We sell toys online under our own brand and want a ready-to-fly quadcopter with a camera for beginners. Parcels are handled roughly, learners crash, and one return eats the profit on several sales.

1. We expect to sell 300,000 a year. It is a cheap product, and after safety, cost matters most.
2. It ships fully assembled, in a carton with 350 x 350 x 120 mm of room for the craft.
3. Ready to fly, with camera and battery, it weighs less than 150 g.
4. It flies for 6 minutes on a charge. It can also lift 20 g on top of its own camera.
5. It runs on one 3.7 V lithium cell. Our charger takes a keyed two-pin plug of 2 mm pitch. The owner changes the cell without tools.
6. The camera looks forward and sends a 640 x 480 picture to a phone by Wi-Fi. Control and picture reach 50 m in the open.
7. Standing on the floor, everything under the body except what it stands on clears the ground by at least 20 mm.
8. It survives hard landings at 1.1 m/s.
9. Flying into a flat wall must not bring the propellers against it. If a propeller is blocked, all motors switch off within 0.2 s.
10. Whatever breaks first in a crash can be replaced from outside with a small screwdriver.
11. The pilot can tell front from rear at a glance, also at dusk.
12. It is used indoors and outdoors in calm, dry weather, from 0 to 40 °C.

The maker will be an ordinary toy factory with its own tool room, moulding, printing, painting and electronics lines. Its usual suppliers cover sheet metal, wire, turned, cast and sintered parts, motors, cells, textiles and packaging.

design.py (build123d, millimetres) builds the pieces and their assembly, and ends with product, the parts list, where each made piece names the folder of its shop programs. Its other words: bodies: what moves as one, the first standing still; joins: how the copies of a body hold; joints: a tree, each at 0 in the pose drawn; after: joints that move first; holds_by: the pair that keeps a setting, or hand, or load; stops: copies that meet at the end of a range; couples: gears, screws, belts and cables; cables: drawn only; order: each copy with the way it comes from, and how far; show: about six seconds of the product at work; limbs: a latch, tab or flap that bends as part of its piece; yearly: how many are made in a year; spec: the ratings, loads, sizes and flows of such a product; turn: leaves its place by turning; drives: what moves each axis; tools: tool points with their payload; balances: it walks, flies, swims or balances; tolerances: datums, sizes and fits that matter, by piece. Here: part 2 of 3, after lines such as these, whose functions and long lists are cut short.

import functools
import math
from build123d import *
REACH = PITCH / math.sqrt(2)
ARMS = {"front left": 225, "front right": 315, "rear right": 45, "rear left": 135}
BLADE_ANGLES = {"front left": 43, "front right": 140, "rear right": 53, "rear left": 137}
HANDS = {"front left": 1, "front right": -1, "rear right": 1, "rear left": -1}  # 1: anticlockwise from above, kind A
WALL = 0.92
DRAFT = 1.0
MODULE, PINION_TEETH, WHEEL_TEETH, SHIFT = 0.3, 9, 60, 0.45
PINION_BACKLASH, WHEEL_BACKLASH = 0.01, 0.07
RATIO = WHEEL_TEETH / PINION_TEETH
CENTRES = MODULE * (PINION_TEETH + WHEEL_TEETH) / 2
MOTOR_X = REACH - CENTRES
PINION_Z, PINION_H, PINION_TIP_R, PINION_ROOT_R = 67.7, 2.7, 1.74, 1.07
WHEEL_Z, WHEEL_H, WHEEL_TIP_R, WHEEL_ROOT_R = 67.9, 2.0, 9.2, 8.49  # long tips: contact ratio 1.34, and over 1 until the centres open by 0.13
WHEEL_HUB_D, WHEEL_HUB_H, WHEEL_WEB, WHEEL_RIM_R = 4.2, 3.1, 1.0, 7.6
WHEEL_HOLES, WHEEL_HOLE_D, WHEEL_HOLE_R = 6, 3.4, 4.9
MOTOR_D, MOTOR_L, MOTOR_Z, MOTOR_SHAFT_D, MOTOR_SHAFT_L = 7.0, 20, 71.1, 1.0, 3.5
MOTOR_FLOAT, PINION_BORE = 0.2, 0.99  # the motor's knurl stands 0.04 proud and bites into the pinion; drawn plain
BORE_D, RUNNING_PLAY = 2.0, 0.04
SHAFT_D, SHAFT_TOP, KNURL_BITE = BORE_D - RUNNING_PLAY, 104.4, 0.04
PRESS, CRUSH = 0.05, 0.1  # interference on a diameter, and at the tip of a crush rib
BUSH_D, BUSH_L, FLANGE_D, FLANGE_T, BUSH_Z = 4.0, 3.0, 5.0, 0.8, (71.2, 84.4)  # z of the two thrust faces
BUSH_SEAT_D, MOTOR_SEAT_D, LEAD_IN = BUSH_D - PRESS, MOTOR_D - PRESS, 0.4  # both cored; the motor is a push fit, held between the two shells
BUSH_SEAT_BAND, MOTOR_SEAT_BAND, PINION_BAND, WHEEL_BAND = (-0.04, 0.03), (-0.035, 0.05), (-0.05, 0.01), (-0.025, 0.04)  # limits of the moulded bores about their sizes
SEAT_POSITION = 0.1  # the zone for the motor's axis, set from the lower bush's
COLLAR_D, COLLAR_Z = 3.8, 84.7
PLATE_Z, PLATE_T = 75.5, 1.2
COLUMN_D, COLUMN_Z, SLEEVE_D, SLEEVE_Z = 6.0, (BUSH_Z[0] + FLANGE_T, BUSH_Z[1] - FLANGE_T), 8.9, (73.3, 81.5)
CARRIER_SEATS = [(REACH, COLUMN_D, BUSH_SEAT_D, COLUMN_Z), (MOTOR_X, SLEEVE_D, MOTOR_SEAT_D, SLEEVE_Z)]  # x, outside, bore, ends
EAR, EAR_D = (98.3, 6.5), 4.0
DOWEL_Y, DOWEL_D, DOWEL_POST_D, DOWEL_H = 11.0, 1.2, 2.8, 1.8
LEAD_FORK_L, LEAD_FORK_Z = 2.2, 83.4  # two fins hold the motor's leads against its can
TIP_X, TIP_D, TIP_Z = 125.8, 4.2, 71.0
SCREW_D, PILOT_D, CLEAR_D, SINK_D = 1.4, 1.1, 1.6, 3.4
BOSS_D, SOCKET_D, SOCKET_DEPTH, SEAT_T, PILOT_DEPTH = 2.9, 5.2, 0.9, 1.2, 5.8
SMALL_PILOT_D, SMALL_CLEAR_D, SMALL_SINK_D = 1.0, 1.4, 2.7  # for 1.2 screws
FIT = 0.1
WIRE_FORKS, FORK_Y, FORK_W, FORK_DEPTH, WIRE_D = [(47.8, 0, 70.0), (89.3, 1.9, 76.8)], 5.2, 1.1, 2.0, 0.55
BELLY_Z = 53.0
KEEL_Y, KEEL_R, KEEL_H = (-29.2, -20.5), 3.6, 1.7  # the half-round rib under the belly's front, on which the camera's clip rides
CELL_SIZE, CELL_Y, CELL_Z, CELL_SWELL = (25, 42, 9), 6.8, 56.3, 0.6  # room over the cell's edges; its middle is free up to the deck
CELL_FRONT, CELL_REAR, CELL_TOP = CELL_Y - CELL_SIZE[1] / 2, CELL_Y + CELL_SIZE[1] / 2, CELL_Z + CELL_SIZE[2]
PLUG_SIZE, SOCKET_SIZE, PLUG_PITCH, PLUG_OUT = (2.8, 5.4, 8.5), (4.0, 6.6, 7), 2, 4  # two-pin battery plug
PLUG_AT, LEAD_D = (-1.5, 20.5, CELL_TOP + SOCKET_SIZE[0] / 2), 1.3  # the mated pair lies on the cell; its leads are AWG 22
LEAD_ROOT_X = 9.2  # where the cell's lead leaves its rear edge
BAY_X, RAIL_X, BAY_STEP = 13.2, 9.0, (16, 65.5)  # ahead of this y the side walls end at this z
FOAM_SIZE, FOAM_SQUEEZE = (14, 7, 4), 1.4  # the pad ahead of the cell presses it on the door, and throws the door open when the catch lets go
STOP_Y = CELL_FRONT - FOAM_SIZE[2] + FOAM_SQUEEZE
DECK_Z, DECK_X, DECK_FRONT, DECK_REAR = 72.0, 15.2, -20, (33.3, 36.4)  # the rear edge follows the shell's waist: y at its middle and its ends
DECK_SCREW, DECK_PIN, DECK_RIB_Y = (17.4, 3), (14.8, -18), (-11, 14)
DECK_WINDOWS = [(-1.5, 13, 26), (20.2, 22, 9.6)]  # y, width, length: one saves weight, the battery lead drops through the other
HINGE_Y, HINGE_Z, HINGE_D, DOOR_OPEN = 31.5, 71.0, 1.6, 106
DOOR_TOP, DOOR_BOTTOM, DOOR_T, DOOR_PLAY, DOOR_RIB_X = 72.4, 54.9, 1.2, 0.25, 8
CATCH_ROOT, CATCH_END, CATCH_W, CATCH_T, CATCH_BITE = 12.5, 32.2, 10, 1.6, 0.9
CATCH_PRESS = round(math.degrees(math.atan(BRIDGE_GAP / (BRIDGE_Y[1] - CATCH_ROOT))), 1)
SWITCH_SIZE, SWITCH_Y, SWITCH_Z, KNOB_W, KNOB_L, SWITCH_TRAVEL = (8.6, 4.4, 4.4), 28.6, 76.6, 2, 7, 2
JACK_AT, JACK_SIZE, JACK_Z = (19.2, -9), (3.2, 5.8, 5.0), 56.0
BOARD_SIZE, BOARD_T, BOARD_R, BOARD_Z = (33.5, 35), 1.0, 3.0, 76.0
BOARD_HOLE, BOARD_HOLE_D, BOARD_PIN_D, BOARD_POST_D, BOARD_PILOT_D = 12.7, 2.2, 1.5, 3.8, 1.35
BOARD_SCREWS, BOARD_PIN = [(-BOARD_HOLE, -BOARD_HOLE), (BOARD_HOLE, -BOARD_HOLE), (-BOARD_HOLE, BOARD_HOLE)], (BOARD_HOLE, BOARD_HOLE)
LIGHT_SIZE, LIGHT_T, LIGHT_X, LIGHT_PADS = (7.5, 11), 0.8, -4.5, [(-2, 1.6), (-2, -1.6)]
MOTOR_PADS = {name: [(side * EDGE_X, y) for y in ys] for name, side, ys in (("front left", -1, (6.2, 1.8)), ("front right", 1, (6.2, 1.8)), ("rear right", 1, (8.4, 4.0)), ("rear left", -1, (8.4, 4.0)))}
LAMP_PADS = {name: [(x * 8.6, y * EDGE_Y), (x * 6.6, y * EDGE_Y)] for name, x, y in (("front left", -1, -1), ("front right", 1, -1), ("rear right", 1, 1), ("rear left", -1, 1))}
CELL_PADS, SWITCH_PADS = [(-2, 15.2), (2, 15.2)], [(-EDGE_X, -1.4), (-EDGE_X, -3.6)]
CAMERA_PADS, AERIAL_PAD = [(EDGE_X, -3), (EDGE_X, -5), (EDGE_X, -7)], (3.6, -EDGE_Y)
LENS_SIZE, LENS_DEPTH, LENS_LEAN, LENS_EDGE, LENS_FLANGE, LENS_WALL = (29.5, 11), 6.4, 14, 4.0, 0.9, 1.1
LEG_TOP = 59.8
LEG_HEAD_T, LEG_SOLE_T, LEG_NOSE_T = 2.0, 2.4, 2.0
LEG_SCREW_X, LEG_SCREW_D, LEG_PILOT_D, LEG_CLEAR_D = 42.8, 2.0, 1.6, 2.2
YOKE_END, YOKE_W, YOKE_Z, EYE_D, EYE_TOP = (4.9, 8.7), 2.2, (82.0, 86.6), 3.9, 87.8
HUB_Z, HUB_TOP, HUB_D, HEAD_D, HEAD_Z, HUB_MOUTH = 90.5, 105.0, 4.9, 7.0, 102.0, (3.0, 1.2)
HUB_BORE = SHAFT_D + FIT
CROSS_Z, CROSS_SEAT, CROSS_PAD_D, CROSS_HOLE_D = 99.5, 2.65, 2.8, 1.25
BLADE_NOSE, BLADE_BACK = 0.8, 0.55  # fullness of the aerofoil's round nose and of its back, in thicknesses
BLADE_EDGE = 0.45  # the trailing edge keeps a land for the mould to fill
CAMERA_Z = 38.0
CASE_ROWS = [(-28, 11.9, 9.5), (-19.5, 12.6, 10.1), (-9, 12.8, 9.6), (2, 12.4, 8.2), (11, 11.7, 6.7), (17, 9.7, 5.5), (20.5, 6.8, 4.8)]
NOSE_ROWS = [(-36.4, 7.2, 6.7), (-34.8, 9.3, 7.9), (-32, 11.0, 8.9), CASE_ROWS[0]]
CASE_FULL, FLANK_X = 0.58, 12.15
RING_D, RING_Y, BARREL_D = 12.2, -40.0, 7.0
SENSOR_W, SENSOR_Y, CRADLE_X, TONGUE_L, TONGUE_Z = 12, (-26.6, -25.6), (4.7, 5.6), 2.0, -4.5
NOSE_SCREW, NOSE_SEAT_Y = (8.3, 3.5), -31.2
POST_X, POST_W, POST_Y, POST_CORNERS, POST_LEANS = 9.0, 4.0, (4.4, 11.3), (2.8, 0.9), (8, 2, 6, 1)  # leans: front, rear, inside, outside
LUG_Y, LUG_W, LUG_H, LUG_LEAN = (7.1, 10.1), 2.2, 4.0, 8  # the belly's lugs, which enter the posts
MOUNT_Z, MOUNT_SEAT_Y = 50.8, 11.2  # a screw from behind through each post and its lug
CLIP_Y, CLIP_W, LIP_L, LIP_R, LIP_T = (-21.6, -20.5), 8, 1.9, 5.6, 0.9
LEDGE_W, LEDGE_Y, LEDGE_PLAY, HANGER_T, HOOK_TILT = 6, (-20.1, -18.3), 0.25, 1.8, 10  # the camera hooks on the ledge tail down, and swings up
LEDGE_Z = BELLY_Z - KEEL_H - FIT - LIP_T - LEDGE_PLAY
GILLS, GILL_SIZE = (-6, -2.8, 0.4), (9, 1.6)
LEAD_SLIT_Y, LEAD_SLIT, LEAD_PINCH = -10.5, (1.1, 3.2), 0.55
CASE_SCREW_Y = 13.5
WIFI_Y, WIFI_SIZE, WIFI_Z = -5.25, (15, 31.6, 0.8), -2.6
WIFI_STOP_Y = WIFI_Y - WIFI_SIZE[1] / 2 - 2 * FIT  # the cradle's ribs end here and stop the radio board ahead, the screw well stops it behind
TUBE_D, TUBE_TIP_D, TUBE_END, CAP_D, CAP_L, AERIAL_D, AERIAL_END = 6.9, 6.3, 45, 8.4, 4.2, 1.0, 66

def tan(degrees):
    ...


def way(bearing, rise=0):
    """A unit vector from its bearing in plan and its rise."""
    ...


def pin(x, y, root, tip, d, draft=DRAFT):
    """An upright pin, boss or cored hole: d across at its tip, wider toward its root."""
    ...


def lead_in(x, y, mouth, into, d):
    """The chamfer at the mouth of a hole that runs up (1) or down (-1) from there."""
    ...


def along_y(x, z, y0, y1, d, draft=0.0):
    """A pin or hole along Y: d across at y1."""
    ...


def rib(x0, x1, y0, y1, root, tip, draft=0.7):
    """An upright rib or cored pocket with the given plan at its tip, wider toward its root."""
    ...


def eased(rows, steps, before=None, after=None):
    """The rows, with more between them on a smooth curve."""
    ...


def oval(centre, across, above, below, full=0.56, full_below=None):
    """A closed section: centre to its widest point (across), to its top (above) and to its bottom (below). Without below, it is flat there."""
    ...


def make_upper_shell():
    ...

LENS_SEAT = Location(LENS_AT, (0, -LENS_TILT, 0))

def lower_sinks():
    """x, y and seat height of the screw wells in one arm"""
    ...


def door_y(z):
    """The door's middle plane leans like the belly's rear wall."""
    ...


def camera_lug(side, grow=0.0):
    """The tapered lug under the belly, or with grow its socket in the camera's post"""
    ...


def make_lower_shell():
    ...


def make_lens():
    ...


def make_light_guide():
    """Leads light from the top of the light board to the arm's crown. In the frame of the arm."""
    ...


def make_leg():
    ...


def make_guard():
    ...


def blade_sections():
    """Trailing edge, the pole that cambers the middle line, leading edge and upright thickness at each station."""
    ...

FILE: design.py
@functools.cache
def make_propeller_a():
    """Turns anticlockwise, seen from above."""
    sections = []
    for trailing, pole, leading, thick in blade_sections():
        nose, back, edge = (Vector(0, 0, z) for z in (BLADE_NOSE * thick, BLADE_BACK * thick, BLADE_EDGE / 2))
        faces = [Edge.make_bezier(leading, leading + nose * side, pole + back * side, trailing + edge * side) for side in (1, -1)]
        sections.append(Wire([*faces, Edge.make_line(trailing - edge, trailing + edge)]))
    blade = Solid.make_loft(sections)
    with BuildPart() as propeller:
        with BuildSketch(Plane.XZ):
            with BuildLine():
                neck = HUB_D / 2 + (HEAD_Z - HUB_Z) * tan(0.8)
                Polyline((HEAD_D / 2, HEAD_Z + 1.4), (HEAD_D / 2, HEAD_Z), (neck, HEAD_Z), (HUB_D / 2, HUB_Z), (HUB_BORE / 2 + 0.3, HUB_Z), (HUB_BORE / 2, HUB_Z + 0.3), (HUB_BORE / 2, HUB_TOP - HUB_MOUTH[1]), (HUB_MOUTH[0] / 2, HUB_TOP - HUB_MOUTH[1]), (HUB_MOUTH[0] / 2, HUB_TOP), (HEAD_D / 2 - 1.4, HUB_TOP))
                TangentArc((HEAD_D / 2 - 1.4, HUB_TOP), (HEAD_D / 2, HEAD_Z + 1.4), tangent=(1, -0.15))
            make_face()
        revolve(axis=Axis.Z)
        add([blade, blade.rotate(Axis.Z, 180)])
        # The cross screw is the key; it seats on a pad and bites into both walls
        with BuildSketch(Plane((0, CROSS_SEAT, CROSS_Z), z_dir=(0, 1, 0))):
            Circle(CROSS_PAD_D / 2)
        extrude(amount=-1)
        with BuildSketch(Plane((0, 0, CROSS_Z), z_dir=(0, 1, 0))):
            Circle(SMALL_PILOT_D / 2)
        extrude(amount=HUB_D, both=True, mode=Mode.SUBTRACT)
    return propeller.part


def make_propeller_b():
    """Turns clockwise."""
    with BuildPart() as propeller:
        add(mirror(make_propeller_a(), Plane.XZ, mode=Mode.PRIVATE))
    return propeller.part


# ---------------------------------------------------------------- camera

def case_body(side, inset=0.0):
    """The camera's case above (1) or below (-1) its seam. With an inset it is open to the front and past the seam."""
    rows = eased(CASE_ROWS, 2)
    rows = [(rows[0][0] - inset, *rows[0][1:]), *rows[1:]]
    with BuildPart() as part:
        sections = []
        for k, (y, x, z) in enumerate(rows):
            a, b = rows[max(k - 1, 0)], rows[min(k + 1, len(rows) - 1)]
            thin_x, thin_z = (inset * math.hypot(1, (b[i] - a[i]) / (b[0] - a[0])) for i in (1, 2))
            sections.append(oval((0, y, -side * inset * 0.3), (x - thin_x, 0, 0), (0, 0, side * (z - thin_z + inset * 0.3)), None, CASE_FULL))
        add(Solid.make_loft(sections))
        split(bisect_by=Plane((0, rows[-1][0] - inset - 0.05, 0), z_dir=(0, -1, -side * tan(DRAFT))))
        for flank in (1, -1):
            split(bisect_by=Plane((flank * (FLANK_X - inset), 0, 0), z_dir=(-flank, 0, -side * tan(3))))
    return part.part


def camera_post(side, inset):
    """A post that bears on the belly. With an inset it is the hollow, which ends under the lug's socket."""
    top = BELLY_Z - CAMERA_Z
    front, rear, inside, outside = (tan(lean) for lean in POST_LEANS)
    with BuildPart() as part:
        with BuildSketch(Plane.YZ) as profile:
            low, high = 0.5 - inset / 2, top - inset / WALL * (LUG_H + 0.2 + WALL)
            Polygon(*[(POST_Y[0] + inset - (top - z) * front, z) for z in (high, low)], *[(POST_Y[1] - inset + (top - z) * rear, z) for z in (low, high)], align=None)
            if not inset:
                for end, radius in zip((0, -1), POST_CORNERS):
                    fillet(profile.vertices().group_by(Axis.Y)[-1].sort_by(Axis.X)[end], radius)
        extrude(amount=2 * POST_X)
        split(bisect_by=Plane((POST_X - POST_W / 2 + inset, 0, top), z_dir=(1, 0, -inside)))
        split(bisect_by=Plane((POST_X + POST_W / 2 - inset, 0, top), z_dir=(-1, 0, -outside)))
        if not inset:
            flanks = [face for face in part.faces() if abs(face.normal_at().X) > 0.9]
            fillet([edge for face in flanks for edge in face.edges() if edge.center().Z > low + 1], 0.6)
    return part.part if side > 0 else part.part.mirror(Plane.YZ)


@functools.cache
def case_top_body(inset=0.0):
    with BuildPart() as part:
        add(case_body(1, inset))
        add([camera_post(side, inset) for side in (1, -1)])
    return part.part


def tube_seat(grow=0.0):
    """The aerial tube's bed in the rear wall; its flange holds it in, and the case's screw nips it."""
    return along_y(0, 0, CASE_ROWS[-1][0] - 2, CASE_ROWS[-1][0] + 2, TUBE_D - PRESS + 2 * grow)


def clip_window():
    """The room under the clip's lip, which rises toward its tip as a lead-in; the core reaches it through the case"""
    low = LEDGE_Z + LEDGE_PLAY - CAMERA_Z
    with BuildPart() as window:
        add(rib(-CLIP_W / 2 - FIT, CLIP_W / 2 + FIT, CLIP_Y[1], CLIP_Y[1] + LIP_L + FIT, 7, BELLY_Z - CAMERA_Z))
        add(along_y(0, low + LIP_R, CLIP_Y[1] - 3, CLIP_Y[1] + 5, 2 * LIP_R).rotate(Axis((0, CLIP_Y[1], low), (1, 0, 0)), HOOK_TILT), mode=Mode.SUBTRACT)
    return window.part


def post_sockets(grow=0.0):
    return [camera_lug(side, FIT / 2 + grow).moved(Location((0, 0, -CAMERA_Z))) for side in (1, -1)]


def mount_holes(length=2):
    """The screws' holes through the posts, and their spot faces"""
    spans = ((LUG_Y[0] - 1.5, MOUNT_SEAT_Y, SMALL_CLEAR_D), (MOUNT_SEAT_Y, MOUNT_SEAT_Y + length, SMALL_SINK_D))
    return [along_y(side * POST_X, MOUNT_Z - CAMERA_Z, *span) for side in (1, -1) for span in spans]


def make_camera_top():
    front, belly_z = CASE_ROWS[0][0], BELLY_Z - CAMERA_Z
    with BuildPart() as clip:  # its saddle rides on the keel, its corners bear on the belly and its lip hooks over the ledge
        add(rib(-CLIP_W / 2, CLIP_W / 2, CLIP_Y[0], CLIP_Y[1] + LIP_L, 9.0, belly_z))
        add(along_y(0, belly_z - KEEL_H + KEEL_R, front, 0, 2 * (KEEL_R + FIT)), mode=Mode.SUBTRACT)
    with BuildPart() as room:
        add(case_top_body(WALL))
        # Bosses for the case and nose screws, and a rib over the radio board
        add(pin(0, CASE_SCREW_Y, 12, 0, BOSS_D - 0.1), mode=Mode.SUBTRACT)
        add(rib(-3, 3, -9.45, -8.55, 12, WIFI_Z + WIFI_SIZE[2] + 2.05), mode=Mode.SUBTRACT)
        for side in (1, -1):
            add(rib(side * (NOSE_SCREW[0] - 1.5), side * 13, front - 2, front + 5, 12, NOSE_SCREW[1] - 1.5), mode=Mode.SUBTRACT)
    with BuildPart() as top:
        add(case_top_body())
        add(room.part, mode=Mode.SUBTRACT)
        add(clip.part)
        add(clip_window(), mode=Mode.SUBTRACT)
        with BuildSketch(Plane.XY.offset(6.5)):
            with Locations(*[(0, y) for y in GILLS]):
                SlotOverall(*GILL_SIZE)
        extrude(amount=5, mode=Mode.SUBTRACT)
        add([*post_sockets(), *mount_holes()], mode=Mode.SUBTRACT)
        add(pin(0, CASE_SCREW_Y, -1, 4.4, SMALL_PILOT_D, 0), mode=Mode.SUBTRACT)
        with BuildSketch(Plane.XZ.offset(-front)):
            with Locations(*[(side * NOSE_SCREW[0], NOSE_SCREW[1]) for side in (1, -1)]):
                Circle(SMALL_PILOT_D / 2)
        extrude(amount=-4.2, mode=Mode.SUBTRACT)
        add(tube_seat(), mode=Mode.SUBTRACT)
    return top.part


def case_well(grow=0.0):
    return pin(0, CASE_SCREW_Y, -12, -SEAT_T + grow, SINK_D + 2 * grow, 0.5)


def lead_slit(grow=0.0):
    """The slit in the flank, and behind it a narrower one that pinches the lead."""
    widths = ((FLANK_X - 1, LEAD_SLIT[0]), (9, LEAD_PINCH))
    return [rib(x - grow, 14, LEAD_SLIT_Y - wide / 2 - grow, LEAD_SLIT_Y + wide / 2 + grow, 1, -LEAD_SLIT[1] - grow, DRAFT) for x, wide in widths]


def make_camera_bottom():
    front, stations = CASE_ROWS[0][0], [WIFI_Y + y for y in (-11.5, 6.5)]
    cradle = [rib(side * CRADLE_X[0], side * CRADLE_X[1], front - TONGUE_L, WIFI_STOP_Y, -12, -1) for side in (1, -1)]
    with BuildPart() as room:
        add(case_body(-1, WALL))
        # Screw well, the radio board's ribs, the stop for the aerial and its tube, the lead's grip and the sensor board's cradle
        add(pin(0, CASE_SCREW_Y, -12, 0, SOCKET_D, 0.5), mode=Mode.SUBTRACT)
        add([rib(-14, 14, y - 0.45, y + 0.45, -12, WIFI_Z) for y in stations], mode=Mode.SUBTRACT)
        add([rib(side * (WIFI_SIZE[0] / 2 + FIT), side * 14, y - 0.45, y + 0.45, WIFI_Z, -FIT, 0) for y in stations for side in (1, -1)], mode=Mode.SUBTRACT)
        add(rib(-3, 3, TUBE_NECK - WALL - 0.95, TUBE_NECK - WALL - FIT, -12, -1.2), mode=Mode.SUBTRACT)
        add(rib(FLANK_X - 1.75, 14, LEAD_SLIT_Y - 1.4, LEAD_SLIT_Y + 1.4, -12, -0.1), mode=Mode.SUBTRACT)
        add([*cradle, *[rib(side * sum(CRADLE_X) / 2, side * 14, SENSOR_Y[0] + FIT, SENSOR_Y[1] - FIT, -12, -3) for side in (1, -1)]], mode=Mode.SUBTRACT)
    with BuildPart() as tongues:  # the cradle's ribs run on into the nose, locate it, and are held up by it
        add(cradle)
        split(bisect_by=Plane.XY.offset(TONGUE_Z), keep=Keep.BOTTOM)
        add(nose_body(WALL + FIT / 2), mode=Mode.INTERSECT)
    with BuildPart() as lugs:  # they rise inside the top's wall and line the halves up
        add([rib(side * 9.4, side * 14, y - 0.45, y + 0.45, -1, 1.6, 0) for y in stations for side in (1, -1)])
        add(case_body(1, WALL + FIT), mode=Mode.INTERSECT)
        chamfer(lugs.edges().group_by(Axis.Z)[-1].filter_by(lambda edge: abs(edge.center().X) > 10.7), 0.4)
    with BuildPart() as bottom:
        add(case_body(-1))
        add(room.part, mode=Mode.SUBTRACT)
        add([case_well(), pin(0, CASE_SCREW_Y, 1, -3, SMALL_CLEAR_D, 0)], mode=Mode.SUBTRACT)
        add(lead_slit(), mode=Mode.SUBTRACT)
        split(bisect_by=Plane((0, front + 0.02, 0), z_dir=(0, 1, tan(DRAFT))))
        add(tube_seat(), mode=Mode.SUBTRACT)
        add([tongues.part, lugs.part])
        add(rib(-SENSOR_W / 2 - FIT, SENSOR_W / 2 + FIT, *SENSOR_Y, 0, -SENSOR_W / 2, 0.5), mode=Mode.SUBTRACT)
    return bottom.part


def nose_body(inset=0.0):
    rows = eased(NOSE_ROWS, 2)
    first, last = rows[0][0], rows[-1][0]
    thin = 1.1 * inset
    return Solid.make_loft([oval((0, y + inset * (1 - 0.5 * (y - first) / (last - first)), 0), (x - thin, 0, 0), (0, 0, z - thin), (0, 0, thin - z), CASE_FULL) for y, x, z in rows])


def nose_wells(grow=0.0):
    return [along_y(side * NOSE_SCREW[0], NOSE_SCREW[1], RING_Y, NOSE_SEAT_Y + grow, SMALL_SINK_D + 2 * grow, DRAFT) for side in (1, -1)]


def ring_pocket(grow=0.0):
    return along_y(0, 0, NOSE_ROWS[0][0] + 2, RING_Y + 2.2 - grow, RING_D - 2.4 + 2 * grow, DRAFT)


def make_camera_nose():
    front, back = NOSE_ROWS[0][0], NOSE_ROWS[-1][0]
    screws = [(side * NOSE_SCREW[0], NOSE_SCREW[1]) for side in (1, -1)]
    with BuildPart() as room:
        add(nose_body(WALL))
        add([*nose_wells(WALL), *[along_y(x, z, front, back, SMALL_SINK_D + 1.3, DRAFT) for x, z in screws]], mode=Mode.SUBTRACT)
    with BuildPart() as ring:
        add(along_y(0, 0, front + 0.5, RING_Y, RING_D - 0.1, DRAFT))
        fillet(ring.edges().sort_by(Axis.Y)[0], 0.6)
    with BuildPart() as groove:
        with Locations((0, front + 5, 0)):
            Box(30, 12, 0.4)
        add([nose_body(0.25), along_y(0, 0, RING_Y, back, RING_D + 0.6)], mode=Mode.SUBTRACT)
    with BuildPart() as nose:
        add(nose_body())
        add(groove.part, mode=Mode.SUBTRACT)
        add(ring.part)
        add(room.part, mode=Mode.SUBTRACT)
        add(ring_pocket(), mode=Mode.SUBTRACT)
        add(along_y(0, 0, front, RING_Y - 1, BARREL_D + FIT), mode=Mode.SUBTRACT)
        add(nose_wells(), mode=Mode.SUBTRACT)
        add([along_y(x, z, front, back + 1, SMALL_CLEAR_D) for x, z in screws], mode=Mode.SUBTRACT)
    return nose.part


TUBE_NECK = CASE_ROWS[-1][0] - WALL - 0.25
TUBE_LEAN = math.degrees(math.atan((TUBE_D - TUBE_TIP_D) / 2 / (TUBE_END - TUBE_NECK - 2)))


def make_aerial_tube():
    with BuildPart() as tube:
        add([along_y(0, 0, TUBE_NECK + 2, TUBE_END, TUBE_TIP_D, TUBE_LEAN), along_y(0, 0, TUBE_NECK, TUBE_NECK + 2, TUBE_D)])
        add(along_y(0, 0, TUBE_NECK - WALL, TUBE_NECK, TUBE_D + 0.7))  # flange inside the rear wall
        add(along_y(0, 0, TUBE_NECK - WALL, TUBE_END, TUBE_TIP_D - 2 * WALL, TUBE_LEAN), mode=Mode.SUBTRACT)
    return tube.part


def make_aerial_cap():
    with BuildPart() as cap:
        add(along_y(0, 0, TUBE_END + WALL - CAP_L, TUBE_END + WALL, CAP_D - 0.15, DRAFT))
        fillet(cap.edges().sort_by(Axis.Y)[-1], 0.7)
        add(along_y(0, 0, TUBE_END - CAP_L, TUBE_END, TUBE_TIP_D + FIT, TUBE_LEAN), mode=Mode.SUBTRACT)
        add(along_y(0, 0, TUBE_END - 1, TUBE_END + 2, AERIAL_D + 2 * FIT), mode=Mode.SUBTRACT)
    return cap.part


# ---------------------------------------------------------------- rotor drive

UP = (Align.CENTER, Align.CENTER, Align.MIN)


def gear_outline(teeth, shift, backlash, tip, root):
    """Involute teeth of 20 degrees, with one tooth on +X."""
    pressure = math.radians(20)
    base = MODULE * teeth / 2 * math.cos(pressure)
    involute = lambda angle: math.tan(angle) - angle
    half = (math.pi / 2 + 2 * shift * math.tan(pressure) - backlash / MODULE) / teeth + involute(pressure)
    radii = [max(root, base) + (tip - max(root, base)) * (k / 4) ** 1.5 for k in range(5)]
    radii = [root, *radii] if root < base else radii
    flank = [(r, math.degrees(half - involute(math.acos(min(base / r, 1))))) for r in radii]
    edges = []
    for tooth in range(teeth):
        middle = 360 * tooth / teeth
        rising, falling = ([way(middle + side * angle) * r for r, angle in flank] for side in (-1, 1))
        edges += [Edge.make_spline(rising), Edge.make_three_point_arc(rising[-1], way(middle) * tip, falling[-1]), Edge.make_spline(falling)]
        edges.append(Edge.make_three_point_arc(falling[0], way(middle + 180 / teeth) * root, way(middle + 360 / teeth - flank[0][1]) * root))
    return Face(Wire(edges))


def make_pinion():
    with BuildPart() as pinion:
        extrude(gear_outline(PINION_TEETH, SHIFT, PINION_BACKLASH, PINION_TIP_R, PINION_ROOT_R), amount=PINION_H, dir=(0, 0, 1))
        Cylinder(PINION_BORE / 2, PINION_H, align=UP, mode=Mode.SUBTRACT)
        with Locations((0, 0, PINION_H - 0.3)):
            Cone(PINION_BORE / 2, MOTOR_SHAFT_D / 2 + 0.1, 0.3, align=UP, mode=Mode.SUBTRACT)
    return pinion.part


def make_main_gear():
    with BuildPart() as gear:
        extrude(gear_outline(WHEEL_TEETH, -SHIFT, WHEEL_BACKLASH, WHEEL_TIP_R, WHEEL_ROOT_R).rotate(Axis.Z, 180 / WHEEL_TEETH), amount=WHEEL_H, dir=(0, 0, 1))
        add(pin(0, 0, WHEEL_H, WHEEL_WEB, 2 * WHEEL_RIM_R, 3), mode=Mode.SUBTRACT)
        add(pin(0, 0, WHEEL_WEB, WHEEL_HUB_H, WHEEL_HUB_D))
        with PolarLocations(WHEEL_HOLE_R, WHEEL_HOLES):
            Hole(WHEEL_HOLE_D / 2)
        with Locations((0, 0, WHEEL_HUB_H)):
            CounterSinkHole((SHAFT_D - KNURL_BITE) / 2, SHAFT_D / 2 + 0.25, counter_sink_angle=90)
    return gear.part


def make_shaft():
    """Hard-drawn wire. Its foot is knurled for the main gear; the knurl is drawn plain"""
    with BuildPart() as shaft:
        Cylinder(SHAFT_D / 2, SHAFT_TOP - WHEEL_Z, align=UP)
        chamfer(shaft.edges().filter_by(GeomType.CIRCLE), 0.3)
        with Locations((0, 0, CROSS_Z - WHEEL_Z)):
            Cylinder(CROSS_HOLE_D / 2, 2 * SHAFT_D, rotation=(0, 90, 0), mode=Mode.SUBTRACT)
    return shaft.part


def make_bush():
    """Oil-impregnated flanged bush, its thrust face on z = 0."""
    with BuildPart() as bush:
        with BuildSketch(Plane.XZ):
            bore, rim, flange, edge = BORE_D / 2, BUSH_D / 2, FLANGE_D / 2, 0.2
            nose = [(rim, BUSH_L - edge), (rim - edge, BUSH_L), (bore + edge, BUSH_L), (bore, BUSH_L - edge)]
            Polygon((bore, edge), (bore + edge, 0), (flange, 0), (flange, FLANGE_T), (rim, FLANGE_T), *nose, align=None)
        revolve(axis=Axis.Z)
    return bush.part


def make_collar():
    with BuildPart() as collar:
        Cylinder(COLLAR_D / 2, HUB_Z - COLLAR_Z, align=UP)
        chamfer(collar.edges().filter_by(GeomType.CIRCLE), 0.2)
        Hole((BORE_D + FIT) / 2)
    return collar.part


def make_carrier():
    """Holds motor and bushes at their centre distance, in two cored seats; it is acetal like the wheel, so that both grow alike. In the frame of the arm."""
    middle, top = PLATE_Z + PLATE_T / 2, PLATE_Z + PLATE_T
    with BuildPart() as carrier:
        with BuildSketch(Plane.XY.offset(PLATE_Z)):
            with Locations((REACH, 0)):
                SlotCenterToCenter(2 * DOWEL_Y, DOWEL_POST_D + 0.4, rotation=90)
            with Locations((REACH - CENTRES / 2, 0)):
                Rectangle(CENTRES, 4)
            for side in (1, -1):
                reach = Vector(EAR[0] - MOTOR_X, side * EAR[1])
                with Locations(Vector(MOTOR_X, 0) + reach / 2):
                    SlotCenterToCenter(reach.length, EAR_D, rotation=math.degrees(math.atan2(reach.Y, reach.X)))
        extrude(amount=PLATE_T)
        add(rib(MOTOR_X + SLEEVE_D / 2 - 0.5, REACH - COLUMN_D / 2 + 0.5, -0.45, 0.45, top, SLEEVE_Z[1] - 1))
        wall = MOTOR_X - SLEEVE_D / 2
        add([rib(wall - LEAD_FORK_L, wall + 0.5, side * FORK_W / 2, side * (FORK_W / 2 + 0.8), PLATE_Z, LEAD_FORK_Z, 0.5) for side in (1, -1)])
        for x, d, seat, ends in CARRIER_SEATS:
            add([pin(x, 0, middle, z, d + 0.2 - 2 * abs(z - middle) * tan(DRAFT)) for z in ends])
            add([pin(x, 0, z, z + math.copysign(LEAD_IN, middle - z), seat, 25) for z in ends], mode=Mode.SUBTRACT)
        add(pin(MOTOR_X, 0, *SLEEVE_Z, MOTOR_SEAT_D, 0), mode=Mode.SUBTRACT)
        add([pin(REACH, 0, z, z + math.copysign(BUSH_L, middle - z), BUSH_SEAT_D, 0) for z in COLUMN_Z], mode=Mode.SUBTRACT)
        add(pin(REACH, 0, *COLUMN_Z, BUSH_SEAT_D - 0.6), mode=Mode.SUBTRACT)
        with Locations(*[(EAR[0], side * EAR[1], top) for side in (1, -1)]):
            Hole(CLEAR_D / 2)
        with Locations(*[(REACH, side * DOWEL_Y, top) for side in (1, -1)]):
            Hole((DOWEL_D + 2 * FIT) / 2)
        add([lead_in(REACH, side * DOWEL_Y, PLATE_Z, 1, DOWEL_D + 2 * FIT) for side in (1, -1)], mode=Mode.SUBTRACT)
    return carrier.part


def make_motor_can():
    """Coreless 7 x 20 motor, its face on z = 0 and its shaft pointing down."""
    with BuildPart() as can:
        Cylinder(MOTOR_D / 2, MOTOR_L, align=UP)
        chamfer(can.edges().filter_by(GeomType.CIRCLE), 0.25)
        add(pin(0, 0, 0, -0.4, 2.2, 0))
        add(pin(0, 0, -0.4, MOTOR_L - 3, MOTOR_SHAFT_D + 0.06, 0), mode=Mode.SUBTRACT)
    return can.part


def make_motor_shaft():
    with BuildPart() as shaft:
        add(pin(0, 0, MOTOR_L - 3.05, -MOTOR_SHAFT_L, MOTOR_SHAFT_D, 0))
    return shaft.part


def make_screw(d, length):
    """Pan-head tapping screw with a cross recess."""
    with BuildPart() as screw:
        with BuildSketch(Plane.XZ):
            head, high = 0.95 * d, 0.83 * d
            Polygon((0, -length), (0.1 * d, -length), (d / 2, 0.8 * d - length), (d / 2, 0), (head, 0), (head, 0.58 * high), (0.7 * head, high), (0, high), align=None)
        revolve(axis=Axis.Z)
        with Locations((0, 0, high)):
            Box(1.1 * d, 0.25 * d, high, mode=Mode.SUBTRACT)
            Box(0.25 * d, 1.1 * d, high, mode=Mode.SUBTRACT)
    return screw.part


# ---------------------------------------------------------------- battery bay and electrics

def make_deck():
    """Roofs the battery bay, carries board and switch, keeps the door's pivots in their notches and stops the open door."""
    top, (long, wide, high) = DECK_Z + WALL, SWITCH_SIZE
    with BuildPart() as guides:  # they keep the cell on its rails with room to swell; their rear ends slope to lead it in
        add([rib(side * (RAIL_X - 0.5), side * (RAIL_X + 0.5), *DECK_RIB_Y, DECK_Z, CELL_TOP + CELL_SWELL) for side in (1, -1)])
        split(bisect_by=Plane((0, DECK_RIB_Y[1], DECK_Z - 1), z_dir=(0, -1, 1)))
    with BuildPart() as deck:
        with BuildSketch(Plane.XY.offset(DECK_Z)) as plan:
            with BuildLine():
                rear = ThreePointArc((DECK_X, DECK_REAR[1]), (0, DECK_REAR[0]), (-DECK_X, DECK_REAR[1]))
                Polyline(rear @ 1, (-DECK_X, DECK_FRONT), (DECK_X, DECK_FRONT), rear @ 0)
            make_face()
            fillet(plan.vertices(), 1)
            with Locations((0, DECK_SCREW[1])):
                SlotCenterToCenter(2 * DECK_SCREW[0], 4.2)
            with Locations((0, DECK_PIN[1])):
                SlotCenterToCenter(2 * DECK_PIN[0], 3.4)
            for y, across, along in DECK_WINDOWS:
                with Locations((0, y)):
                    RectangleRounded(across, along, 2, mode=Mode.SUBTRACT)
        extrude(amount=WALL)
        add(guides.part)
        add([pin(x, y, top, BOARD_Z, BOARD_POST_D) for x, y in (*BOARD_SCREWS, BOARD_PIN)])
        add(pin(*BOARD_PIN, BOARD_Z, BOARD_Z + BOARD_T + 0.6, BOARD_PIN_D - 0.15))
        add(pin(*BOARD_PIN, DECK_Z, BOARD_Z - WALL, BOARD_POST_D - 2 * WALL), mode=Mode.SUBTRACT)
        add([pin(x, y, BOARD_Z, DECK_Z, BOARD_PILOT_D, 0) for x, y in BOARD_SCREWS], mode=Mode.SUBTRACT)
        # Switch seat: a hollow plinth with a fence
        x, y = long / 2 + 0.12, wide / 2 + 0.12
        add(rib(-x - 0.9, x + 0.9, SWITCH_Y - y - 0.9, SWITCH_Y + y + 0.9, top, SWITCH_Z + 1.2))
        add(rib(-x, x, SWITCH_Y - y, SWITCH_Y + y, SWITCH_Z + 1.2, SWITCH_Z), mode=Mode.SUBTRACT)
        add(rib(-x + 0.1, x - 0.1, SWITCH_Y - y + 0.1, SWITCH_Y + y - 0.1, DECK_Z, SWITCH_Z - WALL), mode=Mode.SUBTRACT)
        with Locations(*[(side * DECK_SCREW[0], DECK_SCREW[1], top) for side in (1, -1)]):
            Hole(CLEAR_D / 2)
        with Locations(*[(side * DECK_PIN[0], DECK_PIN[1], top) for side in (1, -1)]):
            Hole((DOWEL_D + 2 * FIT) / 2)
    return deck.part


def make_door():
    half, pull = BAY_X - 0.2 - DOOR_PLAY, DOOR_BOTTOM + 3
    with BuildPart() as door:
        for z, x in ((DOOR_BOTTOM, half - 0.2), (HINGE_Z, half)):
            with BuildSketch(Plane((0, door_y(z), z))):
                Rectangle(2 * x, DOOR_T)
        loft()
        with BuildSketch(Plane((0, HINGE_Y, HINGE_Z), z_dir=(1, 0, 0))):
            Circle(HINGE_D / 2)
        extrude(amount=BAY_X + 1.3, both=True)
        # Ribs inside bear flat on the cell's end
        for side in (1, -1):
            with BuildSketch(Plane.YZ.offset(side * DOOR_RIB_X)):
                low, high = CELL_Z + 0.7, CELL_TOP - 1.3
                Polygon((CELL_REAR, low), (door_y(low - 0.6), low - 0.6), (door_y(high + 2), high + 2), (CELL_REAR, high), align=None)
            extrude(amount=DOOR_T / 2, both=True)
        # Nail grips either side of the catch
        for side in (1, -1):
            with BuildSketch(Plane.YZ.offset(side * DOOR_RIB_X)):
                Polygon((door_y(DOOR_BOTTOM + 0.6), DOOR_BOTTOM + 0.6), (door_y(pull) + 1.2, DOOR_BOTTOM + 0.6), (door_y(pull + 6), pull + 6), align=None)
            extrude(amount=DOOR_T / 2, both=True)
    return door.part


def make_block(size, edge=0.3):
    """The outside of a bought plug, pad or pouch cell."""
    with BuildPart() as block:
        Box(*size, align=UP)
        chamfer(block.edges().filter_by(Axis.Y), edge)
    return block.part


def make_socket(size, mouth):
    """A keyed socket, open toward -Z."""
    with BuildPart() as socket:
        Box(*size, align=UP)
        Box(*mouth, align=UP, mode=Mode.SUBTRACT)
    return socket.part


def make_switch_case():
    with BuildPart() as case:
        Box(*SWITCH_SIZE, align=UP)
        with Locations((0, SWITCH_SIZE[1] / 2, SWITCH_SIZE[2] / 2)):
            Box(KNOB_W + SWITCH_TRAVEL, 5, KNOB_W + 0.1, mode=Mode.SUBTRACT)
        with Locations(*[(x, -SWITCH_SIZE[1] / 2 - 1, SWITCH_SIZE[2] / 2) for x in (-2, 0, 2)]):
            Box(0.6, 2, 0.3)
    return case.part


def make_switch_knob():
    with BuildPart() as knob:
        with Locations((0, SWITCH_SIZE[1] / 2 - 2.45, SWITCH_SIZE[2] / 2)):
            Box(KNOB_W, KNOB_L + 2.45, KNOB_W, align=(Align.CENTER, Align.MIN, Align.CENTER))
    return knob.part


def make_main_board():
    with BuildPart() as board:
        with BuildSketch():
            RectangleRounded(*BOARD_SIZE, BOARD_R)
            with Locations(*BOARD_SCREWS):
                Circle(BOARD_HOLE_D / 2, mode=Mode.SUBTRACT)
            with Locations(BOARD_PIN):
                Circle(BOARD_PIN_D / 2, mode=Mode.SUBTRACT)
        extrude(amount=BOARD_T)
    return board.part


def make_light_board():
    with BuildPart() as board:
        with BuildSketch():
            RectangleRounded(*LIGHT_SIZE, 0.5)
        extrude(amount=LIGHT_T)
    return board.part


def make_lens_module():
    """Lens barrel, holder, image sensor board and ribbon socket, in the frame of the camera."""
    with BuildPart() as module:
        holder = SENSOR_Y[0] - 4.5
        add(along_y(0, 0, holder, RING_Y + 0.3, BARREL_D))
        add(along_y(0, 0, RING_Y + 0.3, RING_Y + 0.9, 2.5, 55), mode=Mode.SUBTRACT)
        add(along_y(0, 0, holder, RING_Y + 2.2, BARREL_D + 1.4))
        add(rib(-4.3, 4.3, holder, SENSOR_Y[0], -4.3, 4.3, 0))
        add(rib(-SENSOR_W / 2, SENSOR_W / 2, *SENSOR_Y, -SENSOR_W / 2, SENSOR_W / 2, 0))
        add(rib(-3, 3, SENSOR_Y[1], SENSOR_Y[1] + 2, -3.5, -0.5, 0))  # the ribbon leaves it upward
    return module.part


def make_radio_module():
    """Wi-Fi video board with its shield can and socket."""
    with BuildPart() as module:
        Box(*WIFI_SIZE, align=UP)
        with Locations((0, 2, WIFI_SIZE[2])):
            Box(12, 14, 1.8, align=UP)
        with Locations((0, -11.5, WIFI_SIZE[2])):
            Box(8, 3, 1.2, align=UP)
    return module.part


def make_aerial():
    """Sleeve dipole for 2.4 GHz."""
    with BuildPart() as aerial:
        add(along_y(0, 0, TUBE_NECK - WALL, TUBE_END, TUBE_TIP_D - 2 * WALL - 2 * FIT))
        add(along_y(0, 0, TUBE_END, AERIAL_END, AERIAL_D))
    return aerial.part


def arm(name, x=0.0, y=0.0, z=0.0):
    return Location((0, 0, 0), (0, 0, ARMS[name])) * Location((x, y, z))


def rotor(name, z=0.0, turn=0):
    return Location(arm(name, REACH, 0, z).position, (0, 0, BLADE_ANGLES[name] + turn))


def light_seat(name):
    return arm(name) * LENS_SEAT * Location((LIGHT_X, 0, LENS_WALL + LIGHT_T), (180, 0, 0))


if __name__ == "__main__":
    lens, leg, guard, carrier, pinion, gear = make_lens(), make_leg(), make_guard(), make_carrier(), make_pinion(), make_main_gear()
    shaft, bush, collar, can, motor_shaft, light = make_shaft(), make_bush(), make_collar(), make_motor_can(), make_motor_shaft(), make_light_board()
    light_guide = make_light_guide()
    screw, long_screw, small_screw, board_screw = make_screw(SCREW_D, 6), make_screw(SCREW_D, 15), make_screw(1.2, 5), make_screw(1.7, 5)
    nose_screw, leg_screw, front, rear = make_screw(1.2, 6), make_screw(LEG_SCREW_D, 7), list(ARMS)[:2], list(ARMS)[2:]
    kind_a, kind_b = ([name for name in ARMS if HANDS[name] == hand] for hand in (1, -1))
    camera, flip, here = Location((0, 0, CAMERA_Z)), Location((0, 0, 0), (180, 0, 0)), Location((0, 0, 0))
    assembly = Compound(children=[
        here * make_lower_shell(),  # Lower shell-1
        here * make_upper_shell(),  # Upper shell-1
        *[arm(name) * leg for name in ARMS],  # Leg
        *[arm(name, REACH) * guard for name in ARMS],  # Guard
        *[rotor(name) * make_propeller_a() for name in kind_a],  # Propeller A
        *[rotor(name) * make_propeller_b() for name in kind_b],  # Propeller B
        *[arm(name) * LENS_SEAT * lens for name in front],  # Front lens
        *[arm(name) * LENS_SEAT * lens for name in rear],  # Rear lens
        *[arm(name) * light_guide for name in front],  # Front light guide
        *[arm(name) * light_guide for name in rear],  # Rear light guide
        *[light_seat(name) * light for name in ARMS],  # Light board
        *[arm(name) * carrier for name in ARMS],  # Carrier
        *[arm(name, REACH, 0, z) * turn * bush for name in ARMS for z, turn in zip(BUSH_Z, (here, flip))],  # Bush
        *[rotor(name, WHEEL_Z, 90) * shaft for name in ARMS],  # Rotor shaft
        *[arm(name, REACH, 0, WHEEL_Z) * gear for name in ARMS],  # Main gear
        *[rotor(name, COLLAR_Z) * collar for name in ARMS],  # Collar
        *[arm(name, MOTOR_X, 0, MOTOR_Z) * can for name in kind_a],  # Motor A
        *[arm(name, MOTOR_X, 0, MOTOR_Z) * can for name in kind_b],  # Motor B
        *[arm(name, MOTOR_X, 0, MOTOR_Z) * motor_shaft for name in kind_a],  # Motor shaft A
        *[arm(name, MOTOR_X, 0, MOTOR_Z) * motor_shaft for name in kind_b],  # Motor shaft B
        *[arm(name, MOTOR_X, 0, PINION_Z) * pinion for name in ARMS],  # Pinion
        here * make_deck(),  # Deck-1
        here * make_door(),  # Battery door-1
        Location((0, 0, BOARD_Z)) * make_main_board(),  # Main board-1
        Location((0, SWITCH_Y, SWITCH_Z)) * make_switch_case(),  # Switch-1

        Location((SWITCH_TRAVEL / 2, SWITCH_Y, SWITCH_Z)) * make_switch_knob(),  # Switch knob-1
        Location((0, CELL_Y, CELL_Z)) * make_block(CELL_SIZE, 1.2),  # Battery-1
        Location((0, STOP_Y, (CELL_Z + CELL_TOP) / 2), (-90, 0, 0)) * make_block(FOAM_SIZE, 0.1),  # Foam pad-1
        Location(PLUG_AT, (0, 90, 0)) * Location((0, 0, -PLUG_OUT)) * make_block(PLUG_SIZE),  # Battery plug-1
        Location(PLUG_AT, (0, 90, 0)) * make_socket(SOCKET_SIZE, (PLUG_SIZE[0] - 0.02, PLUG_SIZE[1] - 0.02, PLUG_SIZE[2] - PLUG_OUT)),  # Battery socket-1
        Location((*JACK_AT, JACK_Z)) * make_socket(JACK_SIZE, (JACK_SIZE[0] - 1.02, JACK_SIZE[1] - 1.02, 3)),  # Camera socket-1
        Location((*JACK_AT, JACK_Z - 2.5)) * make_block((JACK_SIZE[0] - 1, JACK_SIZE[1] - 1, 5.5)),  # Camera plug-1
        camera * make_camera_top(),  # Camera top-1
        camera * make_camera_bottom(),  # Camera bottom-1
        camera * make_camera_nose(),  # Camera nose-1
        camera * make_lens_module(),  # Lens module-1
        camera * Location((0, WIFI_Y, WIFI_Z)) * make_radio_module(),  # Wi-Fi module-1
        camera * make_aerial_tube(),  # Aerial tube-1
        camera * make_aerial_cap(),  # Aerial cap-1
        camera * make_aerial(),  # Aerial-1
        *[arm(name, *well) * flip * screw for name in ARMS for well in lower_sinks()],  # Shell screw
        *[arm(name, LEG_SCREW_X, 0, LEG_TOP - LEG_HEAD_T) * flip * leg_screw for name in ARMS],  # Leg screw
        *[arm(name, TIP_X, 0, EYE_TOP) * long_screw for name in ARMS],  # Guard screw
        *[rotor(name, CROSS_Z, 90 * HANDS[name]) * Location((CROSS_SEAT, 0, 0), (0, 90, 0)) * small_screw for name in ARMS],  # Propeller screw
        *[Location((side * DECK_SCREW[0], DECK_SCREW[1], DECK_Z + WALL)) * screw for side in (1, -1)],  # Deck screw
        *[Location((x, y, BOARD_Z + BOARD_T)) * board_screw for x, y in BOARD_SCREWS],  # Board screw
        camera * Location((0, CASE_SCREW_Y, -SEAT_T)) * flip * small_screw,  # Camera screw-1
        *[Location((side * POST_X, MOUNT_SEAT_Y, MOUNT_Z), (-90, 0, 0)) * small_screw for side in (1, -1)],  # Mount screw
        *[camera * Location((side * NOSE_SCREW[0], NOSE_SEAT_Y, NOSE_SCREW[1]), (90, 0, 0)) * nose_screw for side in (1, -1)],  # Nose screw
    ])



BEND = 3.1  # least bend radius, in wire diameters
BOARD_TOP = BOARD_Z + BOARD_T


def xyz(vector):
    return [round(v, 3) for v in Vector(vector)]


def at(place, x=0.0, y=0.0, z=0.0):
    return (place * Location((x, y, z))).position


def wire(d, colour, *corners):
    """An insulated wire that runs straight from corner to corner, with each corner rounded."""
    corners = [Vector(corner) for corner in corners]
    runs = [(b - a).normalized() for a, b in zip(corners, corners[1:])]
    through = [(corners[0], runs[0])]
    for corner, before, after in zip(corners[1:], runs, runs[1:]):
        back = max(BEND * d * tan(before.get_angle(after) / 2), d)
        through += [(corner - before * back, before), (corner + after * back, after)]
    through.append((corners[-1], runs[-1]))
    kept = [stop for stop, last in zip(through, [None, *through]) if last is None or (stop[0] - last[0]).length > 0.15]
    return {"d": d, "finish": f"{colour} plastic", "through": [["frame", xyz(point), xyz(run)] for point, run in kept]}


def drop(pad, z):
    """Straight down from height z into a solder hole of the main board."""
    return (*pad, z), (*pad, BOARD_TOP)


def arm_wires(name):
    """The motor's pair runs through the carrier's fins and the forks on one side of the screw bosses, the light's pair through the fork on the other."""
    side, tail, wires = -HANDS[name], MOTOR_Z + MOTOR_L, []
    lane = lambda x, y, z: at(arm(name), x, side * y, z)
    inner, outer = ((x, top - FORK_DEPTH + WIRE_D / 2) for x, _, top in WIRE_FORKS)
    through = lambda fork, y: [lane(fork[0] + end * 1.6, y, fork[1]) for end in (1, -1)]
    for k, colour in enumerate(("red", "blue") if HANDS[name] > 0 else ("white", "black")):
        y, z, down = WIRE_D * (0.5 - k), BOARD_TOP + 7.2 - 1.2 * k, MOTOR_X - 3.87
        arch = [lane(MOTOR_X - 0.4, y, tail), lane(MOTOR_X - 0.4, y, tail + 1.72), lane(down, y, tail + 1.72), lane(down, y, LEAD_FORK_Z - 1.3), lane(95.2 + y, y, LEAD_FORK_Z - 1.3)]
        run = [lane(93.4 + y, FORK_Y + y, 78.6), *through(outer, FORK_Y + y), lane(64, FORK_Y + y, outer[1]), *through(inner, FORK_Y + y), lane(30, 6 + 2 * y, z)]
        wires.append(wire(WIRE_D, colour, *arch, *run, *drop(MOTOR_PADS[name][k], z)))
    for k, colour in enumerate(("red", "black")):
        x, y = LIGHT_PADS[1 - k]
        across, z = -FORK_Y + side * WIRE_D * (0.5 - k), BOARD_TOP + 3.6 - k * HANDS[name]
        run = [at(light_seat(name), x, y), at(light_seat(name), x, y, -3.5), lane(58, across, 73), *through(inner, across), lane(30, across, z)]
        wires.append(wire(WIRE_D, colour, *run, *drop(LAMP_PADS[name][k], z)))
    return wires


def battery_wires():
    """From the cell's rear edge to its plug, 30 mm folded behind the door: with the cell home, the plug comes out to the fingers, and the cell is drawn by it.
    From the socket up through the deck and in a tall loop to the board. The loop lets the socket come 20 mm out of the doorway."""
    (x, middle, z), wires = PLUG_AT, []
    for side, colour, pad in zip((1, -1), ("red", "black"), CELL_PADS):
        y, turn, high = middle + side * PLUG_PITCH / 2, BAY_X - 2.6 - side * PLUG_PITCH / 2, BOARD_TOP + 12 + side
        root = (LEAD_ROOT_X + side * PLUG_PITCH, CELL_REAR - 0.3, CELL_TOP + LEAD_D / 2)
        fold = (y + 2 * BEND * LEAD_D, root[2] + (1 + side) * (LEAD_D + FIT))
        wires.append(wire(LEAD_D, colour, root, (LEAD_ROOT_X / 3, *fold), (-turn, *fold), (-turn, y, z), (x - PLUG_OUT, y, z)))
        wires.append(wire(LEAD_D, colour, (x + SOCKET_SIZE[2], y, z), (BAY_X - 3.4, y, z), (BAY_X - 3.4, y, high), *drop(pad, high)))
    return wires


def switch_wires():
    y, z = SWITCH_Y - SWITCH_SIZE[1] / 2 - 2, SWITCH_Z + SWITCH_SIZE[2] / 2
    return [wire(0.7, "red", (2 * k, y, z), (2 * k, y - 2.4 - k, z), (-12.5 + k, 20 - k, BOARD_TOP + 8.6 + k), *drop(pad, BOARD_TOP + 8.6 + k)) for k, pad in enumerate(SWITCH_PADS)]


def camera_wires():
    """The lead hangs in a loop between the camera's flank and the socket in the belly."""
    (x, middle), board, wires = JACK_AT, CAMERA_Z + WIFI_Z + WIFI_SIZE[2], []
    # Colour, place of its pad beside the slit, height in the slit, and the loop's corners
    for k, (colour, aside, z, loop) in enumerate((
        ("red", -1.3, 35.9, [(15.2, 30.6), (18.2, 28.8), (21.6, 29.8), (22.9, 34), (22.3, 44)]),
        ("yellow", 1.3, 37.4, [(16.2, 34.6), (19.2, 34.4), (21.2, 37.6), (21.4, 44)]),
        ("black", 0, 36.65, [(15.6, 30.6), (18.4, 27.6), (21.6, 28.8), (22.4, 34), (21.9, 44)]),
    )):
        y, high = middle + (k - 1) * 1.25, BOARD_TOP + 4.6 - 0.9 * k
        inside = [(6.4, LEAD_SLIT_Y + aside, board + 0.35), (7.8, LEAD_SLIT_Y + aside, board + 0.35), (9.6, LEAD_SLIT_Y, z), (13.2 + (z - 35.6) / 2, LEAD_SLIT_Y, z)]
        wires.append(wire(0.7, colour, *inside, *[(out, y, up) for out, up in loop], (x, y, JACK_Z - 5), (x, y, JACK_Z - 2.5)))
        wires.append(wire(0.6, colour, (x, y, JACK_Z + JACK_SIZE[2]), (x, y, high), *drop(CAMERA_PADS[k], high)))
    # The ribbon is 6 wide, and arches between its two sockets with 10 mm of slack
    mouth, socket = SENSOR_Y[1] + 1.2, WIFI_Y - 13
    ribbon = wire(0.3, "orange", (0, mouth, CAMERA_Z - 0.5), (0, mouth, CAMERA_Z + 5), (0, socket - 2, CAMERA_Z + 5), (0, socket - 2, board + 0.6), (0, socket, board + 0.6))
    coax = wire(0.8, "grey", (3.6, 7, board + 0.4), (3.6, 10, board + 0.4), (3.2, 14.2, CAMERA_Z + 0.7), (1.3, 17, CAMERA_Z + 0.7), (1.3, TUBE_NECK - WALL, CAMERA_Z + 0.7))
    return [*wires, ribbon, coax]


def receiver_aerial():
    """A quarter wave of 2.4 GHz, 31 mm."""
    x, y = AERIAL_PAD
    return wire(0.6, "black", (x, y, BOARD_TOP), *[(*corner, BOARD_TOP + 5) for corner in ((x, y), (x, -28), (-12, -28))])


# ---------------------------------------------------------------- product

def copies(name, count):
    return [f"{name}-{k}" for k in range(1, count + 1)]


def made(folder, material, finish="white plastic"):
    return {"folder": folder, "material": material, "finish": finish}


def bought(name, grams, material, finish):
    return {"bought": name, "grams": grams, "material": material, "finish": finish}


def bore(x, z, d, band, **more):
    """The limits of an upright bore."""
    return {"at": xyz((x, 0, z)), "d": round(d, 3), "size": list(band), **more}


def put(names, source=(0, 0, 1), travel=45):
    return {"put": names, "from": xyz(source), "travel": travel}


BELOW = (0, 0, -1)
MOTOR_A, MOTOR_B = (f"coreless DC motor 7 x 20, 3.7 V 6 W, 56,000 rpm, knurled shaft, {turn} seen from the leads" for turn in ("clockwise", "anticlockwise"))
SWITCH = "slide switch SPDT 0.5 A with detent"
# Each arm: its name, its number, its kind of motor and propeller, its lens
CORNERS = [(name, k + 1, f"{'AB'[k % 2]}-{k // 2 + 1}", f"{('Front', 'Rear')[k // 2]} lens-{k % 2 + 1}") for k, name in enumerate(ARMS)]


def drive_steps(name, n, kind):
    return [
        {"group": f"{name} motor", "steps": [{"put": [f"Motor {kind}", f"Motor shaft {kind}"]}, put([f"Pinion-{n}"], BELOW, 8)]},
        {"group": f"{name} spindle", "steps": [{"put": [f"Main gear-{n}"]}, put([f"Rotor shaft-{n}"], travel=8)]},
        {"group": f"{name} drive", "steps": [
            {"put": [f"Carrier-{n}"]},
            put([f"Bush-{2 * n - 1}"], BELOW, 8),
            put([f"Bush-{2 * n}"], travel=8),
            put([f"@{name} motor"], travel=22),
            put([f"@{name} spindle"], BELOW),
        ]},
        put([f"@{name} drive"]),
    ]


def flight(seconds, *turns):
    return {"move": {f"{name} rotor": 360 * count * HANDS[name] for name, count in zip(ARMS, turns)}, "seconds": seconds, "steady": True}


product = {
    "name": "Toy camera quadcopter",
    "yearly": 300000,
    "pieces": {
        "Lower shell": made("lower_shell", "ABS"),
        "Upper shell": made("upper_shell", "ABS"),
        "Leg": made("leg", "PP"),
        "Guard": made("guard", "PP"),
        "Propeller A": made("propeller_a", "PA6"),
        "Propeller B": made("propeller_b", "PA6"),
        "Front lens": made("lens", "PC", "#f0785a plastic"),
        "Rear lens": made("lens", "PC", "#58c070 plastic"),
        "Front light guide": made("light_guide", "PC", "#f0785a plastic"),
        "Rear light guide": made("light_guide", "PC", "#58c070 plastic"),
        "Light board": made("light_board", "FR4", "#1f7a3c plastic"),
        "Carrier": made("carrier", "acetal (POM)"),
        "Rotor shaft": made("rotor_shaft", "stainless steel 304", "stainless steel"),
        "Main gear": made("main_gear", "acetal (POM)"),
        "Collar": made("collar", "cold-heading steel C10C", "zinc steel"),
        "Pinion": made("pinion", "PA6"),
        "Deck": made("deck", "ABS"),
        "Battery door": made("battery_door", "ABS"),
        "Main board": made("main_board", "FR4", "#c03038 plastic"),
        "Camera top": made("camera_top", "ABS"),
        "Camera bottom": made("camera_bottom", "ABS"),
        "Camera nose": made("camera_nose", "ABS"),
        "Aerial tube": made("aerial_tube", "ABS"),
        "Aerial cap": made("aerial_cap", "ABS"),
        "Motor A": bought(MOTOR_A, 3.0, "steel", "dark grey paint"),
        "Motor B": bought(MOTOR_B, 3.0, "steel", "dark grey paint"),
        "Motor shaft A": bought(MOTOR_A, 0.13, "steel", "stainless steel"),
        "Motor shaft B": bought(MOTOR_B, 0.13, "steel", "stainless steel"),
        "Bush": bought("oil-impregnated sintered bronze flanged bush 2 x 4 x 3, flange 5 x 0.8, die-sized", 0.23, "sintered bronze", "bronze"),
        "Switch": bought(SWITCH, 0.4, "steel", "zinc steel"),
        "Switch knob": bought(SWITCH, 0.05, "acetal (POM)", "black plastic"),
        "Battery": bought("LiPo battery 3.7 V 500 mAh 20C with protection board", 15, "aluminium pouch", "aluminium"),
        "Foam pad": bought("self-adhesive soft PU foam tape, 4 mm, 15 kPa at 35%", 0.02, "foam", "black foam"),
        "Battery plug": bought("two-pin power plug, 2 mm pitch, solid 1 mm contacts, 9 A, keyed", 0.2, "PA6", "white plastic"),
        "Battery socket": bought("two-pin power socket in a nylon housing, 2 mm pitch, solid 1 mm contacts, 9 A, keyed", 0.25, "PA6", "white plastic"),
        "Camera plug": bought("three-pin plug, 1.25 mm pitch, keyed", 0.08, "PA6", "white plastic"),
        "Camera socket": bought("three-pin socket, 1.25 mm pitch, keyed", 0.1, "PA6", "white plastic"),
        "Lens module": bought("camera module 0.3 MP with M7 lens", 0.9, "PC", "black plastic"),
        "Wi-Fi module": bought("Wi-Fi video transmitter board 2.4 GHz, 3.7 V 0.8 W", 2.2, "FR4", "green paint"),
        "Aerial": bought("sleeve dipole aerial 2.4 GHz", 0.7, "brass", "light grey plastic"),
        "Shell screw": {"bought": "TAPPING 1.4x6"},
        "Leg screw": {"bought": "TAPPING 2x7"},
        "Deck screw": {"bought": "TAPPING 1.4x6"},
        "Guard screw": {"bought": "TAPPING 1.4x15", "finish": "blackened steel"},
        "Propeller screw": {"bought": "TAPPING 1.2x5"},
        "Board screw": {"bought": "TAPPING 1.7x5"},
        "Camera screw": {"bought": "TAPPING 1.2x5"},
        "Mount screw": {"bought": "TAPPING 1.2x5"},
        "Nose screw": {"bought": "TAPPING 1.2x6", "finish": "blackened steel"},
    },
    "bodies": {
        "frame": ["Lower shell-1", "Upper shell-1"],
        **{f"{name} rotor": [f"Rotor shaft-{n}", f"Main gear-{n}", f"Collar-{n}", f"Propeller {kind}", f"Propeller screw-{n}"] for name, n, kind, _ in CORNERS},
        **{f"{name} motor": [f"Motor shaft {kind}", f"Pinion-{n}"] for name, n, kind, _ in CORNERS},
        "door": ["Battery door-1"],
        "knob": ["Switch knob-1"],
    },
    "joins": [
        *[join for name, n, kind, lens in CORNERS for join in (
            [lens, "Lower shell-1", "glue"],
            [lens.replace("lens", "light guide"), "Upper shell-1", "glue"],
            [f"Light board-{n}", lens, "glue"],
            [f"Bush-{2 * n - 1}", f"Carrier-{n}", "press"],
            [f"Bush-{2 * n}", f"Carrier-{n}", "press"],
            [f"Motor {kind}", f"Carrier-{n}", "press"],  # two ridges and a stop in the tower hold its tail as well
            [f"Main gear-{n}", f"Rotor shaft-{n}", "press"],
            [f"Pinion-{n}", f"Motor shaft {kind}", "press"],
        )],
        ["Lens module-1", "Camera bottom-1", "glue"],
        ["Foam pad-1", "Lower shell-1", "glue"],
        ["Aerial cap-1", "Aerial tube-1", "glue"],
        ["Camera socket-1", "Lower shell-1", "glue"],
        ["Camera plug-1", "Camera socket-1", "press"],
        ["Battery plug-1", "Battery socket-1", "press"],
    ],
    # Carrier and gears are precision mouldings: no bore comes out larger than what is pressed into it, and the gears' centres hold within 0.05.
    # The motor is pressed in, and driven out again, by the rim of its steel can.
    "tolerances": {
        "Carrier": {"datums": [[REACH, DOWEL_Y / 2, PLATE_Z], [REACH, 0, COLUMN_Z[0] + BUSH_L / 2], [REACH, DOWEL_Y, PLATE_Z + PLATE_T / 2]],
                    "features": [*[bore(REACH, z, BUSH_SEAT_D, BUSH_SEAT_BAND) for z in (COLUMN_Z[0] + BUSH_L / 2, COLUMN_Z[1] - BUSH_L / 2)],
                                 bore(MOTOR_X, PLATE_Z, MOTOR_SEAT_D, MOTOR_SEAT_BAND, position=SEAT_POSITION)]},
        "Pinion": {"features": [bore(0, PINION_H / 2, PINION_BORE, PINION_BAND)]},
        "Main gear": {"features": [bore(0, WHEEL_HUB_H / 2, SHAFT_D - KNURL_BITE, WHEEL_BAND)]},
    },
    "joints": [
        *[{"name": f"{name} rotor", "type": "hinge", "on": "frame", "moves": f"{name} rotor", "at": xyz(at(arm(name), REACH, 0, PLATE_Z)), "axis": [0, 0, 1]} for name in ARMS],
        *[{"name": f"{name} motor", "type": "hinge", "on": "frame", "moves": f"{name} motor", "at": xyz(at(arm(name), MOTOR_X, 0, PLATE_Z)), "axis": [0, 0, 1]} for name in ARMS],
        {"name": "door", "type": "hinge", "on": "frame", "moves": "door", "at": [0, HINGE_Y, HINGE_Z], "axis": [1, 0, 0], "range": [0, DOOR_OPEN],
         "after": {"catch": CATCH_PRESS}, "holds_by": ["Lower shell-1", "Battery door-1"]},
        {"name": "power", "type": "slide", "on": "frame", "moves": "knob", "at": [0, SWITCH_Y, SWITCH_Z + SWITCH_SIZE[2] / 2], "axis": [1, 0, 0], "range": [-SWITCH_TRAVEL, 0],
         "holds_by": ["Switch-1", "Switch knob-1"]},
    ],
    "limbs": [{"name": "catch", "of": "Lower shell-1", "box": [[-CATCH_W / 2 - 0.4, CATCH_ROOT, BELLY_Z - 0.2], [CATCH_W / 2 + 0.4, CATCH_END + 0.4, DOOR_BOTTOM + CATCH_BITE + 0.2]],
               "at": [0, CATCH_ROOT, BELLY_Z + CATCH_T / 2], "axis": [-1, 0, 0], "range": [0, CATCH_PRESS]}],
    "stops": [
        *[{"joint": "door", "at": end, "between": ["Battery door-1", stop]} for end, stop in ((0, "Lower shell-1"), (DOOR_OPEN, "Deck-1"))],
        *[{"joint": "power", "at": end, "between": ["Switch knob-1", "Switch-1"]} for end in (-SWITCH_TRAVEL, 0)],
    ],
    "couples": [{"follows": f"{name} motor", "drive": f"{name} rotor", "ratio": -RATIO, "between": [f"Pinion-{n}", f"Main gear-{n}"]} for name, n, _, _ in CORNERS],
    # A motor of 0.65 ohm gives 0.75 mN m at 1.3 A and 1.05 mN m at 1.8 A; the gears pass on nine tenths.
    # As drawn the craft hovers with its rotors at 4,800 rpm and 3.6 mN m; with 20 g more on its nose the front pair needs 4.4 mN m.
    # Behind 0.075 ohm in cell, plug and lead and 0.085 in each arm, full throttle gives 5,900 rpm and 205 g on a full cell, 5,400 rpm and 170 g at 3.7 V.
    "drives": [{"joint": f"{name} rotor", "by": [f"Motor {kind}", f"Motor shaft {kind}"], "rated": 0.0045, "peak": 0.0063, "speed": 35400} for name, _, kind, _ in CORNERS],
    "tools": [{"on": "Camera nose-1", "at": [0, RING_Y, CAMERA_Z], "payload_kg": 0.02}],
